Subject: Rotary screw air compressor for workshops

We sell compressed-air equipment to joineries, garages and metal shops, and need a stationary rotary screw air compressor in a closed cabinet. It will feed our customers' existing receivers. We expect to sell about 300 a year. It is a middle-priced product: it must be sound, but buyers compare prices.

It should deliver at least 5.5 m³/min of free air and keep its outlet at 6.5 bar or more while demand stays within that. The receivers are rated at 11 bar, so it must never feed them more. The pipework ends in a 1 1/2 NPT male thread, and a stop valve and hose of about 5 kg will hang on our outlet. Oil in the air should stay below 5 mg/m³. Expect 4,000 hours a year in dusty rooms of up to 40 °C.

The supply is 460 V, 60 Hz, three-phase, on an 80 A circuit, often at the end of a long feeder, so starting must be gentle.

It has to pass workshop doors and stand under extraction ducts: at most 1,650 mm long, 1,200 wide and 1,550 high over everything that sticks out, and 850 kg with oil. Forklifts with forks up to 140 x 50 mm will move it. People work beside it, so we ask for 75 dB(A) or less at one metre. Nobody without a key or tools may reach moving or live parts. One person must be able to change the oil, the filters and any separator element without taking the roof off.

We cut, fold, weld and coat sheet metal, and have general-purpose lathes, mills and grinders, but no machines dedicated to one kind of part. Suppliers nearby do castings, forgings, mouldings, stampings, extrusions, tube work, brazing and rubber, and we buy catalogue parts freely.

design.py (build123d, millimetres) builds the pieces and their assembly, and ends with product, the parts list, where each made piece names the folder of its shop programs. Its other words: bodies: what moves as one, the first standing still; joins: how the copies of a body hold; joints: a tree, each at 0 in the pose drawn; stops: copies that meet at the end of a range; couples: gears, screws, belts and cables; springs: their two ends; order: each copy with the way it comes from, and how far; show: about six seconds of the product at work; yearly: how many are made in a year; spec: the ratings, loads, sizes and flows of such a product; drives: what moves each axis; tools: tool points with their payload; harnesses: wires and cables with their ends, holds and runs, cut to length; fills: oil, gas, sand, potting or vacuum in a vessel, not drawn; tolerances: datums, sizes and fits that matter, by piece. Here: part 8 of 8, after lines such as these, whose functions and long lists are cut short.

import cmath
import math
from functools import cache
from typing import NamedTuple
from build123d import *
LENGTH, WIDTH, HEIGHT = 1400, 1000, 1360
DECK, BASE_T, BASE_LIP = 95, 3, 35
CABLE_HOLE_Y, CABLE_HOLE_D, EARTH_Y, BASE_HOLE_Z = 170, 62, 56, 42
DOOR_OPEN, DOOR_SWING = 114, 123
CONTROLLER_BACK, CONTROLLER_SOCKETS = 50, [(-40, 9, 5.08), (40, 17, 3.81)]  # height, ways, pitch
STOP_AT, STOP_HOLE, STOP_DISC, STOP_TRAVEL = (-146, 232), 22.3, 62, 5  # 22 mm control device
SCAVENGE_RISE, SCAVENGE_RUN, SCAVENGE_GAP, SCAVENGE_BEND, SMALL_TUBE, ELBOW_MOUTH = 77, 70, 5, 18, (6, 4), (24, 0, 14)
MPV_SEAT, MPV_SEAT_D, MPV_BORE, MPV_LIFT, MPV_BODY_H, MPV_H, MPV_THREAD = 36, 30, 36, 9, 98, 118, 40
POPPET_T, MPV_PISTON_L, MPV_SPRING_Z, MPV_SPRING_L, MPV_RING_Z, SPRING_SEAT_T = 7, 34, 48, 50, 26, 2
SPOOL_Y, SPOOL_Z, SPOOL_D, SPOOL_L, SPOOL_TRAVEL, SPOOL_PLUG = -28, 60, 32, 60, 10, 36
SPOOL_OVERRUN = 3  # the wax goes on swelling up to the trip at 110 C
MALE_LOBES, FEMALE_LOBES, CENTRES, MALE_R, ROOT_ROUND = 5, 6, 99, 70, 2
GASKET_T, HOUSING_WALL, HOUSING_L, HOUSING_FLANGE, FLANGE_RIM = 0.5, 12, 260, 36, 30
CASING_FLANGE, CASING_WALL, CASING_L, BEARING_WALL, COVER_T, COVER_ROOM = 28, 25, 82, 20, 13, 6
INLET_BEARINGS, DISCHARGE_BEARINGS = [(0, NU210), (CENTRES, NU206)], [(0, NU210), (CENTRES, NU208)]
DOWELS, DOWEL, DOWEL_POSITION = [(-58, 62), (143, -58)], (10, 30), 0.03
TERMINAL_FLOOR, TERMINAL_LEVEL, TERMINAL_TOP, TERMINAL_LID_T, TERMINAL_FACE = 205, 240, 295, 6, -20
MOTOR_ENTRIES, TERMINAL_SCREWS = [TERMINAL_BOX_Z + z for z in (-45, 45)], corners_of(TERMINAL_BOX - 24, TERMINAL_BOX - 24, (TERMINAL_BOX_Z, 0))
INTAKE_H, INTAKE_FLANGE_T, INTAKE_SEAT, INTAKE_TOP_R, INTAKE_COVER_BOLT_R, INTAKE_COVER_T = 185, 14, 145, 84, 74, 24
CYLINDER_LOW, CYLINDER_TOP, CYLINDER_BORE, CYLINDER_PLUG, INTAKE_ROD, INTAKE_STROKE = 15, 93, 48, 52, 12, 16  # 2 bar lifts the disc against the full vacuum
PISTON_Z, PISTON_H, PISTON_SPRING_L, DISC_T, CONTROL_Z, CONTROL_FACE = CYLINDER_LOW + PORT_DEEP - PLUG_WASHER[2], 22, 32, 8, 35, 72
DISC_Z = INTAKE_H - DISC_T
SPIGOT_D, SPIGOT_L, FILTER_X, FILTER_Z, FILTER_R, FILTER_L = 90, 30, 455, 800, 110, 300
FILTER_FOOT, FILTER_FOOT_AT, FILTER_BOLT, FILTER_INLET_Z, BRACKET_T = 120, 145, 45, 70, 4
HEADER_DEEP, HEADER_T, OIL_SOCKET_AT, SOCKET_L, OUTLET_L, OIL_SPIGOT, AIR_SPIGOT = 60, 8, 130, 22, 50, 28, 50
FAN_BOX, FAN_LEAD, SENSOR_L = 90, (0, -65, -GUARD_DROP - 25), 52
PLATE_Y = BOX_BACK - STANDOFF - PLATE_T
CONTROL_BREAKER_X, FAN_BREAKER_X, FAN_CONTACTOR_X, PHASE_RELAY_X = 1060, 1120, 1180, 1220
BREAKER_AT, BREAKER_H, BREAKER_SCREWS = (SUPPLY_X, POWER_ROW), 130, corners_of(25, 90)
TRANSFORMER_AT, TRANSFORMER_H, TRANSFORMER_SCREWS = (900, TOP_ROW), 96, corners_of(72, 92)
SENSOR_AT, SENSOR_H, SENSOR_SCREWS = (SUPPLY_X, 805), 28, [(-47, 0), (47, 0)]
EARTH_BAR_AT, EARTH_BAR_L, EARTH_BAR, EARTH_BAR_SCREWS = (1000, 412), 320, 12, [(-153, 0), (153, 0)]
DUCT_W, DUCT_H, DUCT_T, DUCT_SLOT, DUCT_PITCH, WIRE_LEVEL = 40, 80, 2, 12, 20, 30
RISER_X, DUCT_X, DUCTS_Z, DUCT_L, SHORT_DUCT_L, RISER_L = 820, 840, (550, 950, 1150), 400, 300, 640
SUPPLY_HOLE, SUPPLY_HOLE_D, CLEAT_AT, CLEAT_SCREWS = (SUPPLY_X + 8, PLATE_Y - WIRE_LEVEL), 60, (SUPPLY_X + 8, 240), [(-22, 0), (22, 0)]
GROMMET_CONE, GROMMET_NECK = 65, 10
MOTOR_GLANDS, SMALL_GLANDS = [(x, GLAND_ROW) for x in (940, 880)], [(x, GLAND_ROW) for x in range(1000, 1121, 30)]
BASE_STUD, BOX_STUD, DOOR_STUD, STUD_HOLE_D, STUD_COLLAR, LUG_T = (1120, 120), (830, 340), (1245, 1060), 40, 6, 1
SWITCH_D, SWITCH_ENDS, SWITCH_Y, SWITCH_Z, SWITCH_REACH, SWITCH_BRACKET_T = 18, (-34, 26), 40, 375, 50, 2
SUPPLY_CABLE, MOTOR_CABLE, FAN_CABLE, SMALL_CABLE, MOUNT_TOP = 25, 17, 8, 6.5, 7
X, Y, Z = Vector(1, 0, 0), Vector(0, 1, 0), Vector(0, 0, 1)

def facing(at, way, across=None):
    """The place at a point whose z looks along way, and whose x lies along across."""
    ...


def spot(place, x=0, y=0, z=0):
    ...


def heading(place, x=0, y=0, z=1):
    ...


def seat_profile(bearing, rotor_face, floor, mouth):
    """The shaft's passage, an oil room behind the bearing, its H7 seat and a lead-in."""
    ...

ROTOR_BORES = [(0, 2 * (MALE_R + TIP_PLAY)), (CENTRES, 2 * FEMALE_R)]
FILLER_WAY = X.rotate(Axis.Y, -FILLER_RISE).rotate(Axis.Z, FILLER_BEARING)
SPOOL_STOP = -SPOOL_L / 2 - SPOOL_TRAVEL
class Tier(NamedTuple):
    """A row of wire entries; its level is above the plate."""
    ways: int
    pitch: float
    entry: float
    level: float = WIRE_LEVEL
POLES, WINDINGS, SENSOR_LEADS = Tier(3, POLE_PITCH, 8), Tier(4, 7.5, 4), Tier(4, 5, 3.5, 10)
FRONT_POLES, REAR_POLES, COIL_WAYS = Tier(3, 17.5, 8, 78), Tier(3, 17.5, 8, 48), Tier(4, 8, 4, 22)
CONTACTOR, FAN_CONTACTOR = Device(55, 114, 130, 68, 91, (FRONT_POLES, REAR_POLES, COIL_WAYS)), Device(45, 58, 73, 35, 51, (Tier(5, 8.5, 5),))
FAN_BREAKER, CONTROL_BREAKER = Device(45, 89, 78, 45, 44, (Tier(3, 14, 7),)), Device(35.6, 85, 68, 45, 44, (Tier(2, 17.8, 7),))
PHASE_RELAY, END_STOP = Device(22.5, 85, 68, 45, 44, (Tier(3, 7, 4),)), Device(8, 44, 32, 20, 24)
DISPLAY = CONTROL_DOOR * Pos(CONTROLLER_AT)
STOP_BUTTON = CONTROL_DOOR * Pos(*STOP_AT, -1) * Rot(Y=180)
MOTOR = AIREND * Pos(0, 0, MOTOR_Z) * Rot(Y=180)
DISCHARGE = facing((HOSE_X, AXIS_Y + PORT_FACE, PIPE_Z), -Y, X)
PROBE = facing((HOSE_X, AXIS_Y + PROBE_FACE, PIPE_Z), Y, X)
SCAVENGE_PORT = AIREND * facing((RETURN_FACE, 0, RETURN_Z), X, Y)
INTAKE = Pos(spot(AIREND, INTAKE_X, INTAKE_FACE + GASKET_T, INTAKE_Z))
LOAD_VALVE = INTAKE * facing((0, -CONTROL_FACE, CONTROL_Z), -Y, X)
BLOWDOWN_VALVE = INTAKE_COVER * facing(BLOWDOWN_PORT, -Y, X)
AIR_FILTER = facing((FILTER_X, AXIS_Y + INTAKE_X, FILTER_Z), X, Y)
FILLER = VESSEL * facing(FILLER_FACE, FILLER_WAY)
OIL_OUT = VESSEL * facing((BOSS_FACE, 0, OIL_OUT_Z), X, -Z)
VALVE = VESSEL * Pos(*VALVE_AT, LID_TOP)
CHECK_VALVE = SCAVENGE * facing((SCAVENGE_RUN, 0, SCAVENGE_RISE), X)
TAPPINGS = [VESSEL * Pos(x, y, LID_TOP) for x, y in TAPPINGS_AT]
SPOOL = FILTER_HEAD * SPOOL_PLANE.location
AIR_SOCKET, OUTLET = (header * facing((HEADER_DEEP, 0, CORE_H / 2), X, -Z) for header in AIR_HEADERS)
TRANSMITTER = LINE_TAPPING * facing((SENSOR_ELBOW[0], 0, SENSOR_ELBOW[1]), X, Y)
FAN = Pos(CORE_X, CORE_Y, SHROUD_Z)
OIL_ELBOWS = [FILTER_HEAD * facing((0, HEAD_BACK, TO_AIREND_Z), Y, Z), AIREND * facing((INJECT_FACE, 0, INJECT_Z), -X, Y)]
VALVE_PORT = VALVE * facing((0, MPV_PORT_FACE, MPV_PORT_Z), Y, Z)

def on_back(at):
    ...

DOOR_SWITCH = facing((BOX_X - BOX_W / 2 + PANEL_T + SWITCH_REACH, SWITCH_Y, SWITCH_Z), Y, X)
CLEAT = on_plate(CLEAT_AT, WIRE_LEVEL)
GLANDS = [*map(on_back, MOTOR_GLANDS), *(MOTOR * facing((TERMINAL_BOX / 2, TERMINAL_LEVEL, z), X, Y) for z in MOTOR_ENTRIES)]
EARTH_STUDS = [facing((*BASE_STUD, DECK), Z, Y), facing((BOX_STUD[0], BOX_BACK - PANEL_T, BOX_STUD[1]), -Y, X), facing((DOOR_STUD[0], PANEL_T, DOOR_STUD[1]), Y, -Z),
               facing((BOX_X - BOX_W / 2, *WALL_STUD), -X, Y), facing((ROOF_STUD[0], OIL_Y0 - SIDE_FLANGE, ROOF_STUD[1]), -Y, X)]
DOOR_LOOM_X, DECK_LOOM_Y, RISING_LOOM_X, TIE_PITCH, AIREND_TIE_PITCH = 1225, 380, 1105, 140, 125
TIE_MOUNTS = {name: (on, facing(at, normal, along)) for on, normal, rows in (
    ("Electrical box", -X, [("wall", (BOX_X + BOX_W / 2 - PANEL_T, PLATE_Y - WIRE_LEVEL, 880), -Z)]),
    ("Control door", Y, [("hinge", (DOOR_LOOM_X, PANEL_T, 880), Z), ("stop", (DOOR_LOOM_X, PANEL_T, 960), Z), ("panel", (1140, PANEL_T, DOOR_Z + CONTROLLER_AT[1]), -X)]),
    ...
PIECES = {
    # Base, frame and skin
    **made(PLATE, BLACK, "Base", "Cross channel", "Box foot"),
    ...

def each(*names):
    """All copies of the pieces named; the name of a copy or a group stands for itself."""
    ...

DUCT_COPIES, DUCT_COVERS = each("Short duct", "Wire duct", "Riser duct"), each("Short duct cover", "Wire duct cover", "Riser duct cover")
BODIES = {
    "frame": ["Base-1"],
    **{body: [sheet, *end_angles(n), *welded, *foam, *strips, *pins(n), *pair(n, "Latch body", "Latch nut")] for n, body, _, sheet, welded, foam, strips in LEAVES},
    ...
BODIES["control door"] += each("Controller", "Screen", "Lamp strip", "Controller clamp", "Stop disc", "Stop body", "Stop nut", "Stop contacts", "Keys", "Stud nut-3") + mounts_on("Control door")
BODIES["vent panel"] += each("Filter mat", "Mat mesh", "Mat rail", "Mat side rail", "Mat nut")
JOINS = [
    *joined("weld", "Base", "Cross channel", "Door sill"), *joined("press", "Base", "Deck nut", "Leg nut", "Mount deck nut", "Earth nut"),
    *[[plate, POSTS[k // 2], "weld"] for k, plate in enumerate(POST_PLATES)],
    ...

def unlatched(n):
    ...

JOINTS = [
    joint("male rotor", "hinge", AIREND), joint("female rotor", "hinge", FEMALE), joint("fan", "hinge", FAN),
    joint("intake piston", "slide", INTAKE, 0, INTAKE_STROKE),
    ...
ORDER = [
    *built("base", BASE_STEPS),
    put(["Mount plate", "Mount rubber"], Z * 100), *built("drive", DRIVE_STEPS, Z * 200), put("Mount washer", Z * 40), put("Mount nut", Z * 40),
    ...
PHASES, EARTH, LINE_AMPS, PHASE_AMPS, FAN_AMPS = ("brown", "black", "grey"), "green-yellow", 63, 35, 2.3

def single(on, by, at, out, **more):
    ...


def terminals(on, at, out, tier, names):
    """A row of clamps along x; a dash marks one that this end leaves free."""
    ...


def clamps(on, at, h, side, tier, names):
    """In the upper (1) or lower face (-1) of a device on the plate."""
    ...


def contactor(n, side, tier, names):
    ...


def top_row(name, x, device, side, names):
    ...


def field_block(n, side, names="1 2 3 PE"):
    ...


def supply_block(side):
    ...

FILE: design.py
def earth_bar(x, side):
    return clamps("Earth bar-1", (x, EARTH_BAR_AT[1]), EARTH_BAR, side, Tier(1, 0, 8, EARTH_BAR / 2), "PE")


def lug(n):
    stud = EARTH_STUDS[n - 1]
    return single(f"Earth stud-{n}", "ring M6", spot(stud, z=STUD_COLLAR), heading(stud, 1, 0, 0), row=list(heading(stud)))


def hold(at, along, **more):
    return {**more, "at": list(at), "along": list(along)}


def ties(bundle, *names):
    """On the tie mounts named, round a bundle of that diameter."""
    return {name: hold(spot(place, z=MOUNT_TOP + bundle / 2), heading(place, 1, 0, 0), tie=f"Tie mount-{n}") for n, (name, (_, place)) in enumerate(TIE_MOUNTS.items(), 1) if name.startswith(names)}


def small_gland(n):
    return hold(spot(on_back(SMALL_GLANDS[n - 1]), z=15), Y, by=each("Small gland", "Fan gland")[n - 1])


def dressed(*via, **more):
    return {"via": [list(stop) if isinstance(stop, (tuple, Vector)) else stop for stop in via], "dressed": True, **more}


def three(nets, start, end, size, amps):
    return [[net, f"{start}.{k}", f"{end}.{k}", f"{size} mm2 flex 600 V {colour}", amps] for k, (net, colour) in enumerate(zip(nets.split(), PHASES), 1)]


def cable(kind, d, start, end, nets, colours, amps, earthed=True):
    cores = [[net, str(k), str(k), colour, amps] for k, (net, colour) in enumerate(zip(nets.split(), colours), 1)]
    return {"kind": kind, "d": d, "from": start, "to": end, "cores": cores + [["PE", "PE", "PE", EARTH]] * earthed}


def harness(name, after, ends, runs, **more):
    return {"name": name, "after": after, "ends": ends, "runs": runs, **more}


def line_link(k):
    """One phase, from the breaker through its window of the current sensor to the main contactor."""
    names = " ".join(["-"] * k + [str(k + 1)])
    ends = {"breaker": clamps("Main breaker-1", BREAKER_AT, BREAKER_H, 1, POLES, names), "main": contactor(1, 1, FRONT_POLES, names)}
    (x0, y0, _), (x1, y1, z1), crown = ends["breaker"]["at"], ends["main"]["at"], SENSOR_AT[1] + 50 + 28 * k
    return harness(f"Line L{k + 1}", BENCH, ends, [dressed("breaker", 360 + 60 * k, (x0, y0, crown), (x1, y0, crown), (x1, y1, z1 + 45), "main")], wires=three("T1 T2 T3", "breaker", "main", 25, LINE_AMPS)[k:k + 1])


def motor_cable(n, nets):
    box, motor, x = GLANDS[n - 1], GLANDS[n + 1], MOTOR_GLANDS[n - 1][0]
    ends = {"contactor": contactor(n, -1, FRONT_POLES, "1 2 3"), "bar": earth_bar(x - DUCT_PITCH, -1), "strip": hold(spot(box, z=-20), Y, by="strip"),
            "motor": terminals("Motor-1", spot(MOTOR, TERMINAL_FACE, TERMINAL_LEVEL, MOTOR_ENTRIES[n - 1]), -Y, Tier(4, 18, 8), "1 2 3 PE")}
    return harness(f"Motor cable {n}", IN_PLACE, ends, [["contactor", 400, "strip"], ["bar", 150, list(spot(box, -15, -30, -55)), "strip"], ["strip", 42, "box", 460, "entry", 142, "motor"]],
                   holds={"box": hold(spot(box, z=22), Y, by=f"Motor gland-{n}"), "entry": hold(spot(motor, z=22), Y, by=f"Motor gland-{n + 2}")},
                   wires=[*three(nets, "contactor", "strip", 10, PHASE_AMPS), ["PE", "bar.PE", "strip.PE", f"10 mm2 flex {EARTH}"]],
                   cables=[cable("4x10 flex 600 V cable", MOTOR_CABLE, "strip", "motor", nets, PHASES, PHASE_AMPS)])


def control_tube(name, start, end, *via, **more):
    ends = {label: single(on, "fitting", spot(place, z=z), heading(place)) for label, (on, place, z) in (("from", start), ("to", end))}
    return harness(name, IN_PLACE, ends, [["from", *via, "to"]], cables=[{"kind": "black PTFE hose 6x4", "d": SMALL_TUBE[0], "from": "from", "to": "to"}], **more)


def ducted(ends):
    """The breakouts and runs that lead each end through a slot of the nearest duct, and join the ducts by the riser."""
    y, holds, runs = PLATE_Y - WIRE_LEVEL, {f"riser{k + 1}": hold((RISER_X, PLATE_Y - WIRE_LEVEL, z), Z) for k, z in enumerate(DUCTS_Z[:2])}, []

    def run(start, end, *corners, **more):
        points = [holds[start]["at"], *corners, (holds | ends)[end]["at"]]
        runs.append(dressed(start, round(sum(map(math.dist, points, points[1:]))) - 4 * (end in ends) - 4 * len(corners), *corners, end, **more))

    run("riser1", "riser2", **{"in": DUCT_COPIES[3]})
    for k, (z, last) in enumerate(zip(DUCTS_Z, ("riser1", "riser2", "riser2"))):
        slots = {name: DUCT_PITCH * math.ceil(round(end["at"][0]) / DUCT_PITCH) for name, end in ends.items() if z == min(DUCTS_Z, key=lambda other: abs(other - end["at"][2]))}
        for name, x in sorted(slots.items(), key=lambda slot: slot[1]):
            station = f"duct{k + 1}_{x}"
            if k != 1 and x == max(slots.values()):  # the middle duct's loom goes on to the door
                run(last, name, (x, y, z))
                continue
            if station != last:
                holds[station] = hold((x, y, z), X)
                climbs = holds[last]["at"][2] != z
                run(last, station, *[(RISER_X, y, z)] * climbs, **{"in": DUCT_COPIES[3 if climbs else k]})
            run(last := station, name)
    return holds, runs


BENCH, IN_PLACE, TIED = "End stop-1", "Box bolt-1", TIE_PITCH + 1
EARTH_WAYS = {"primary": 870, "door": 880, "secondary": 890, "outputs": 930, "probe": 940, "load": 950, "blowdown": 960, "transmitter": 970, "fan": 980}  # each earth has its own way of the bar
PLATE_ENDS = {
    "tap": contactor(2, 1, FRONT_POLES, "1 2 3"), "sensor": clamps("Current sensor-1", SENSOR_AT, SENSOR_H, 1, SENSOR_LEADS, "1 2 3 4"),
    **{f"{name}_bar": earth_bar(x, 1) for name, x in EARTH_WAYS.items()},
    "primary": clamps("Transformer-1", TRANSFORMER_AT, TRANSFORMER_H, 1, WINDINGS, "1 - 2 PE"), "secondary": clamps("Transformer-1", TRANSFORMER_AT, TRANSFORMER_H, -1, WINDINGS, "L N A B"),
    "control_in": top_row("Control breaker", CONTROL_BREAKER_X, CONTROL_BREAKER, 1, "1 2"), "control_out": top_row("Control breaker", CONTROL_BREAKER_X, CONTROL_BREAKER, -1, "1 2"),
    "guard_in": top_row("Fan breaker", FAN_BREAKER_X, FAN_BREAKER, 1, "1 2 3"), "guard_out": top_row("Fan breaker", FAN_BREAKER_X, FAN_BREAKER, -1, "1 2 3"),
    "fan_in": top_row("Fan contactor", FAN_CONTACTOR_X, FAN_CONTACTOR, 1, "- 1 2 3"), "fan_out": top_row("Fan contactor", FAN_CONTACTOR_X, FAN_CONTACTOR, -1, "A1 1 2 3 A2"),
    "phases": top_row("Phase relay", PHASE_RELAY_X, PHASE_RELAY, 1, "1 2 3"), "phase_ok": top_row("Phase relay", PHASE_RELAY_X, PHASE_RELAY, -1, "11 - 14"),
    "main": contactor(1, -1, COIL_WAYS, "- A1 A2"), "delta": contactor(2, -1, COIL_WAYS, "21 A1 A2 22"), "star": contactor(3, -1, COIL_WAYS, "21 A1 A2 22"),
    "probe": field_block(1, 1), "load": field_block(2, 1, "1 2 - PE"), "blowdown": field_block(3, 1, "1 2 - PE"), "transmitter": field_block(4, 1, "1 2 - PE"), "fan": field_block(5, 1),
}
DUCT_HOLDS, DUCT_RUNS = ducted(PLATE_ENDS)
DOOR_ENDS = {
    **{name: single("Controller-1", f"pluggable {pitch} {ways}", spot(DISPLAY, 0, y, CONTROLLER_BACK), Y, row=list(X)) for name, (y, ways, pitch) in zip(("outputs", "inputs"), CONTROLLER_SOCKETS)},
    "button": terminals("Stop contacts-1", spot(STOP_BUTTON, 0, 19, -33), Z, Tier(4, 4.5, 3), "11 12 21 22"), "door": lug(3),
    "switch": single("Door switch-1", "lead", spot(DOOR_SWITCH, z=SWITCH_ENDS[1]), Y),
}
CONTROL_WIRES = [
    *three("T1 T2 T3", "tap", "guard_in", 2.5, FAN_AMPS + 0.4), *three("T1 T2", "guard_in", "control_in", 2.5, 0.4), *three("P1 P2", "control_out", "primary", 1.5, 0.4),
    *three("F1 F2 F3", "guard_out", "fan_in", 1.5, FAN_AMPS), *three("F1 F2 F3", "fan_in", "phases", 1.5, 0.02), *three("FU FV FW", "fan_out", "fan", 1.5, FAN_AMPS),
    *[[net, start, end, f"{size} mm2 flex 600 V {colour}", amps] for size, colour, amps, chains in (
        (0.75, "red", 0.8, ["L110 secondary.L button.11", "RUN button.12 outputs.4", "MAIN outputs.5 main.A1", "STAR outputs.6 delta.21", "STAR_COIL delta.22 star.A1",
                            "DELTA outputs.7 star.21", "DELTA_COIL star.22 delta.A1", "FAN outputs.8 fan_out.A1", "LOAD outputs.9 load.1 blowdown.1"]),
        (0.75, "white", 0.8, ["N110 secondary.N fan_out.A2 star.A2 delta.A2 main.A2 load.2 blowdown.2"]),
        (0.75, "orange", 0.9, ["A24 secondary.A outputs.1", "B24 secondary.B outputs.2"]),
        (0.5, "blue", 0.1, [*(f"CT{k} sensor.{k} inputs.{k}" for k in range(1, 5)), "COMMON button.21 inputs.5 phase_ok.11", "STOPPED button.22 inputs.6", "PHASES phase_ok.14 inputs.7"]),
        (1.5, EARTH, 0, [*(f"PE {name}_bar.PE {name}.PE" for name in ("primary", "probe", "load", "blowdown", "transmitter", "fan")), "PE outputs_bar.PE outputs.3", "N110>PE secondary.N secondary_bar.PE"]),
        (2.5, EARTH, 0, ["PE door_bar.PE door.1"]))
      for net, *stops in map(str.split, chains) for start, end in zip(stops, stops[1:])],
]

SIGNALS, COIL_CORES = ("brown", "white", "blue"), ("brown", "blue")  # screens are earthed at the field terminals only
CONTROL_CABLES = [
    {"kind": kind, "d": d, "from": start, "to": "inputs", "cores": [[net, str(k + 1), str(first + k), colour, 0.02] for k, (net, colour) in enumerate(zip(nets.split(), SIGNALS))]}
    for kind, d, start, first, nets in (("2x0.34 cable", 4.5, "switch", 8, "DOOR+ DOOR"), ("3x0.34 screened cable", 5.2, "probe", 10, "PT1 PT2 PT3"), ("2x0.34 screened cable", 5.2, "transmitter", 14, "LOOP+ LOOP"))]

HARNESSES = [
    harness("Breaker feed", BENCH, {"terminals": supply_block(1), "breaker": clamps("Main breaker-1", BREAKER_AT, BREAKER_H, -1, POLES, "1 2 3")}, [["terminals", 126, "breaker"]],
            wires=three("L1 L2 L3", "terminals", "breaker", 25, LINE_AMPS)),
    *map(line_link, range(3)),
    harness("Delta link", BENCH, {"main": contactor(1, 1, REAR_POLES, "1 2 3"), "delta": contactor(2, 1, REAR_POLES, "1 2 3")}, [["main", 100, "delta"]], wires=three("T1 T2 T3", "main", "delta", 10, PHASE_AMPS + 3)),
    harness("Star link", BENCH, {"delta": contactor(2, -1, REAR_POLES, "1 2 3"), "star": contactor(3, -1, REAR_POLES, "3 2 1")}, [["delta", 100, "star"]], wires=three("W2 U2 V2", "delta", "star", 10, 20)),
    harness("Star point", BENCH, {"front": contactor(3, 1, FRONT_POLES, "1 2"), "rear": contactor(3, 1, REAR_POLES, "- 1 2")}, [["front", 80, "rear"]], wires=three("STAR_POINT STAR_POINT", "front", "rear", 6, 20)),
    harness("Supply", IN_PLACE, {"inlet": {"by": "open", "at": [LENGTH - 60, CABLE_HOLE_Y, BASE_HOLE_Z], "out": list(-X)}, "strip": hold(spot(CLEAT, y=50), Z, by="strip"), "terminals": supply_block(-1), "bar": earth_bar(1140, -1)},
            [["inlet", 232, [*SUPPLY_HOLE, DECK], "grommet", 75, "cleat", 50, "strip"], ["strip", 146, "terminals"], ["strip", 180, "bar"]],
            holds={"grommet": hold((*SUPPLY_HOLE, DECK + GROMMET_CONE + GROMMET_NECK / 2), Z, by="Supply grommet-1"), "cleat": hold(CLEAT.position, Z, by="Cleat cap-1")},
            cables=[cable("4x25 flex 600 V cable", SUPPLY_CABLE, "inlet", "strip", "L1 L2 L3", PHASES, LINE_AMPS)],
            wires=[*three("L1 L2 L3", "strip", "terminals", 25, LINE_AMPS), ["PE", "strip.PE", "bar.PE", f"25 mm2 flex {EARTH}"]]),
    motor_cable(1, "U1 V1 W1"), motor_cable(2, "W2 U2 V2"),
    harness("Base earth", IN_PLACE, {"bar": earth_bar(1120, -1), "stud": lug(1)}, [dressed("bar", 380, (1150, 227, 330), (1140, 227, 130), "stud")], wires=[["PE", "bar.PE", "stud.1", f"16 mm2 flex {EARTH}"]]),
    harness("Box earth", IN_PLACE, {"bar": earth_bar(900, -1), "stud": lug(2)}, [["bar", 100, "stud"]], wires=[["PE", "bar.PE", "stud.1", f"16 mm2 flex {EARTH}"]]),
    harness("Roof earth", "Exhaust grille-1", {"box": lug(4), "roof": lug(5)}, [["box", 170, "roof"]], wires=[["PE", "box.1", "roof.1", f"6 mm2 flex {EARTH}"]]),
    harness("Control", IN_PLACE, PLATE_ENDS | DOOR_ENDS,
            [*DUCT_RUNS, ["switch", 260, "riser1"], {"via": ["duct2_1220", 112, "wall", 620, [1255, 110, 600], "hinge", 80, "stop", 140, "panel"], "cover": "spiral"},
             ["stop", 100, "door"], ["stop", 100, "button"], ["panel", 180, "outputs"], ["panel", 190, "inputs"]],
            holds=DUCT_HOLDS | ties(17, "wall", "hinge", "stop", "panel"), wires=CONTROL_WIRES, cables=CONTROL_CABLES),
    harness("Airend", IN_PLACE,
            {"x1": field_block(1, -1, "1 2 3"), "x2": field_block(2, -1, "1 2 - PE"), "x3": field_block(3, -1, "1 2 - PE"), "probe": single("Temperature probe-1", "M12 4", spot(PROBE, z=SENSOR_L), Y),
             "load": single("Load solenoid-1", "lead", spot(LOAD_VALVE, 55, 0, 26), X), "blowdown": single("Blowdown solenoid-1", "lead", spot(BLOWDOWN_VALVE, 55, 0, 26), X)},
            [*[[f"x{n}", 175, f"gland{n}", 260 + 15 * n, "deck1"] for n in (1, 2, 3)], {"via": ["deck1", TIED, "deck2", TIED, "deck3", 135, "bell1", 580, [590, 500, 350], "bracket"], "cover": "spiral"},
             ["bracket", 290, "load"], ["bracket", 300, "blowdown"], ["bell1", TIED, "bell2", 175, "airend1", AIREND_TIE_PITCH + 1, "airend2", AIREND_TIE_PITCH + 1, "airend3", 350, "probe"]],
            holds={f"gland{n}": small_gland(n) for n in (1, 2, 3)} | ties(15.5, "deck", "bell1") | ties(13, "bracket") | ties(SMALL_CABLE, "bell2", "airend"),
            cables=[cable("3x0.5 screened cable", SMALL_CABLE, "x1", "probe", "PT1 PT2 PT3", SIGNALS, 0.02, False),
                    *[cable("3x0.75 cable", SMALL_CABLE, start, end, "LOAD N110", COIL_CORES, 0.1) for start, end in (("x2", "load"), ("x3", "blowdown"))]]),
    harness("Roof", IN_PLACE,
            {"x4": field_block(4, -1, "1 2"), "x5": field_block(5, -1), "fan": single("Fan guard-1", "screw", spot(FAN, *FAN_LEAD), -Y), "transmitter": single("Pressure transmitter-1", "M12 4", spot(TRANSMITTER, z=SENSOR_L), -Y)},
            [*[[f"x{n}", 180, f"gland{n}", 235, "back1"] for n in (4, 5)], ["back1", TIED, "back2", TIED, "back3", TIED, "back4"], ["back4", 400, "fan"],
             ["back4", 300, "shroud1", TIED, "shroud2", TIED, "shroud3", 180, "header", 140, "transmitter"]],
            holds={f"gland{n}": small_gland(n) for n in (4, 5)} | ties(14.5, "back") | ties(SMALL_CABLE, "shroud", "header"),
            cables=[cable("4x1.5 flex 600 V cable", FAN_CABLE, "x5", "fan", "FU FV FW", PHASES, FAN_AMPS), cable("2x0.5 screened cable", SMALL_CABLE, "x4", "transmitter", "LOOP+ LOOP", SIGNALS, 0.02, False)]),
    control_tube("Load air", ("Tube fitting-1", TAPPINGS[0], 22), ("Load solenoid-1", LOAD_VALVE, 58), 800, [420, 450, 1040], [400, 530, 640]),
    control_tube("Blowdown air", ("Tube fitting-2", TAPPINGS[1], 22), ("Blowdown solenoid-1", BLOWDOWN_VALVE, 58), 630, [385, 480, 1060], [385, 555, 800]),
    control_tube("Scavenge line", ("Check valve-1", CHECK_VALVE, 42), ("Tube elbow-1", SCAVENGE_PORT * facing(ELBOW_MOUTH, X), 0), 800, [540, 420, 1020], [620, 570, 680], "scavenge", 560, [450, 880, 560], holds=ties(SMALL_TUBE[0], "scavenge")),
]


def spring(name, place, low, high, body, fixed_below=True):
    ends = ("frame", body) if fixed_below else (body, "frame")
    return {"copy": f"{name}-1", "from": [ends[0], list(spot(place, z=low))], "to": [ends[1], list(spot(place, z=high))]}


def dowelled(face, way, bores):
    """Datums and dowel holes of one side of the airend's joint: the dowels set the bearings in line, so they are placed closely from the bores on both rotors' axes."""
    z = face + way * DOWEL[1] / 4
    return {"datums": [[DOWELS[0][0] + DOWEL[0], DOWELS[0][1], face], *[[x, d / 2, z] for x, d in bores]], "features": [{"at": [x, y, z], "position": DOWEL_POSITION} for x, y in DOWELS]}


product = {
    "name": "Rotary screw air compressor, 37 kW",
    "yearly": 300,
    "pieces": PIECES,
    "bodies": BODIES,
    "joins": JOINS,
    "joints": JOINTS,
    "stops": [{"joint": name, "at": at, "between": each(a, b)} for name, at, a, b in (
        ("intake piston", 0, "Intake piston", "Cylinder plug"), ("intake piston", INTAKE_STROKE, "Intake piston", "Intake body"),
        ("intake disc", 0, "Disc seal", "Intake cover"), ("intake disc", INTAKE_SEAT - DISC_Z, "Intake disc", "Intake body"),
        ("pressure valve", 0, "Valve piston", "Poppet"), ("pressure valve", MPV_LIFT, "Valve piston", "Valve cap"),
        ("check poppet", 0, "Poppet seal", "Valve body"), ("check poppet", MPV_LIFT, "Poppet", "Valve piston"),
        ("thermostat", 0, "Wax element", "Wax pin"), ("thermostat", -SPOOL_TRAVEL - SPOOL_OVERRUN, "Thermostat sleeve", "Filter head"))],
    "couples": [{"follows": "female rotor", "drive": "male rotor", "ratio": -MALE_LOBES / FEMALE_LOBES, "between": each("Female rotor", "Male rotor")}],
    "springs": [spring("Return spring", INTAKE, PISTON_Z + PISTON_H, PISTON_Z + PISTON_H + PISTON_SPRING_L, "intake piston", False),
                spring("Disc spring", INTAKE, CYLINDER_TOP, DISC_Z, "intake disc"),
                spring("Valve spring", VALVE, MPV_SPRING_Z, MPV_SPRING_Z + MPV_SPRING_L, "pressure valve", False),
                spring("Thermostat spring", SPOOL, SPOOL_STOP, SPOOL_L / 2 - 8, "thermostat")],
    "drives": [{"joint": "male rotor", "by": each("Motor", "Motor shaft"), "rated": 100, "peak": 230, "speed": 3530 * 6, "brake": False},
               {"joint": "fan", "by": each("Fan guard", "Fan wheel"), "rated": 7, "peak": 14, "speed": 1750 * 6, "brake": False},
               {"joint": "intake piston", "by": each("Intake body", "Intake piston"), "rated": 720, "peak": 1440, "speed": 50, "brake": False}],  # 4 and 8 bar on the piston
    "tools": [{"on": "Outlet-1", "at": list(spot(OUTLET, z=OUTLET_L)), "payload_kg": 5}],  # the user's stop valve and hose
    "fills": [{"in": "Shell-1", "of": "mineral oil", "litres": 16}],
    "tolerances": {"Rotor housing": dowelled(GASKET_T, 1, ROTOR_BORES), "Discharge casing": dowelled(0, -1, [(x, 2 * seat_profile(bearing, 0, -CASING_WALL, -CASING_L)[0][0]) for x, bearing in DISCHARGE_BEARINGS])},
    "harnesses": HARNESSES,
    "order": ORDER,
    "show": [{"move": {"male rotor": 360, "fan": 180, "intake disc": INTAKE_SEAT - DISC_Z, "gauge": 70}, "seconds": 1},
             {"move": {"male rotor": 1080, "fan": 500, "intake piston": INTAKE_STROKE, "intake disc": -INTAKE_STROKE, "gauge": 120}, "seconds": 1, "steady": True},
             {"move": {"male rotor": 1800, "fan": 820, "pressure valve": MPV_LIFT, "check poppet": MPV_LIFT, "gauge": 145, **unlatched(2), **unlatched(3), **unlatched(4)}, "seconds": 1, "steady": True},
             {"move": {"male rotor": 3240, "fan": 1460, "thermostat": -SPOOL_TRAVEL, "filter door": 100, "motor door": 100}, "seconds": 2, "steady": True},
             {"move": {"male rotor": 3960, "fan": 1780, "intake piston": 0, "intake disc": 0, "pressure valve": 0, "check poppet": 0, "filter door": 0, "motor door": 0, "stop button": -STOP_TRAVEL}, "seconds": 1.5},
             {"move": {"gauge": 0, "control door": 100}, "seconds": 1.5},
             {"move": {"service door": -DOOR_OPEN, "control door": 0}, "seconds": 1.5}],
    "spec": {"grams": 651000,
             "size": [None, None, HEIGHT], "volts": 460, "watts": 37000,
             "mates": [["Outlet-1", "NPT 1 1/2"], ["Filler neck-1", "G1 port", list(FILLER.position), list(FILLER_WAY)], ["Safety boss-1", "G3/4 port"], ["Drain pipe-1", "G1/2 port"],
                       ["Gauge boss-1", "G1/4 port"], ["Discharge casing-1", "flange port 1 1/2", list(DISCHARGE.position), list(-Y)]],
             "flows": [{"of": "air", "bar": 0, "in": list(spot(AIR_FILTER, FILTER_R + 25, 0, FILTER_INLET_Z)), "out": list(spot(INTAKE, z=-20)), "open": {"intake disc": -INTAKE_STROKE}, "shut": {"intake disc": 0}},
                       {"of": "air", "bar": 8.6, "in": list(spot(VALVE, z=-10)), "out": list(VALVE_PORT.position),
                        "open": {"pressure valve": MPV_LIFT, "check poppet": MPV_LIFT}, "shut": {"pressure valve": 0, "check poppet": 0}},
                       {"of": "oil", "bar": 8.6, "in": list(OIL_OUT.position), "out": list(OIL_ELBOWS[0].position)}],
             "loads": [{"in": "Shell-1", "bar": 13}, {"joint": "male rotor", "newton_metres": 100}]},
}
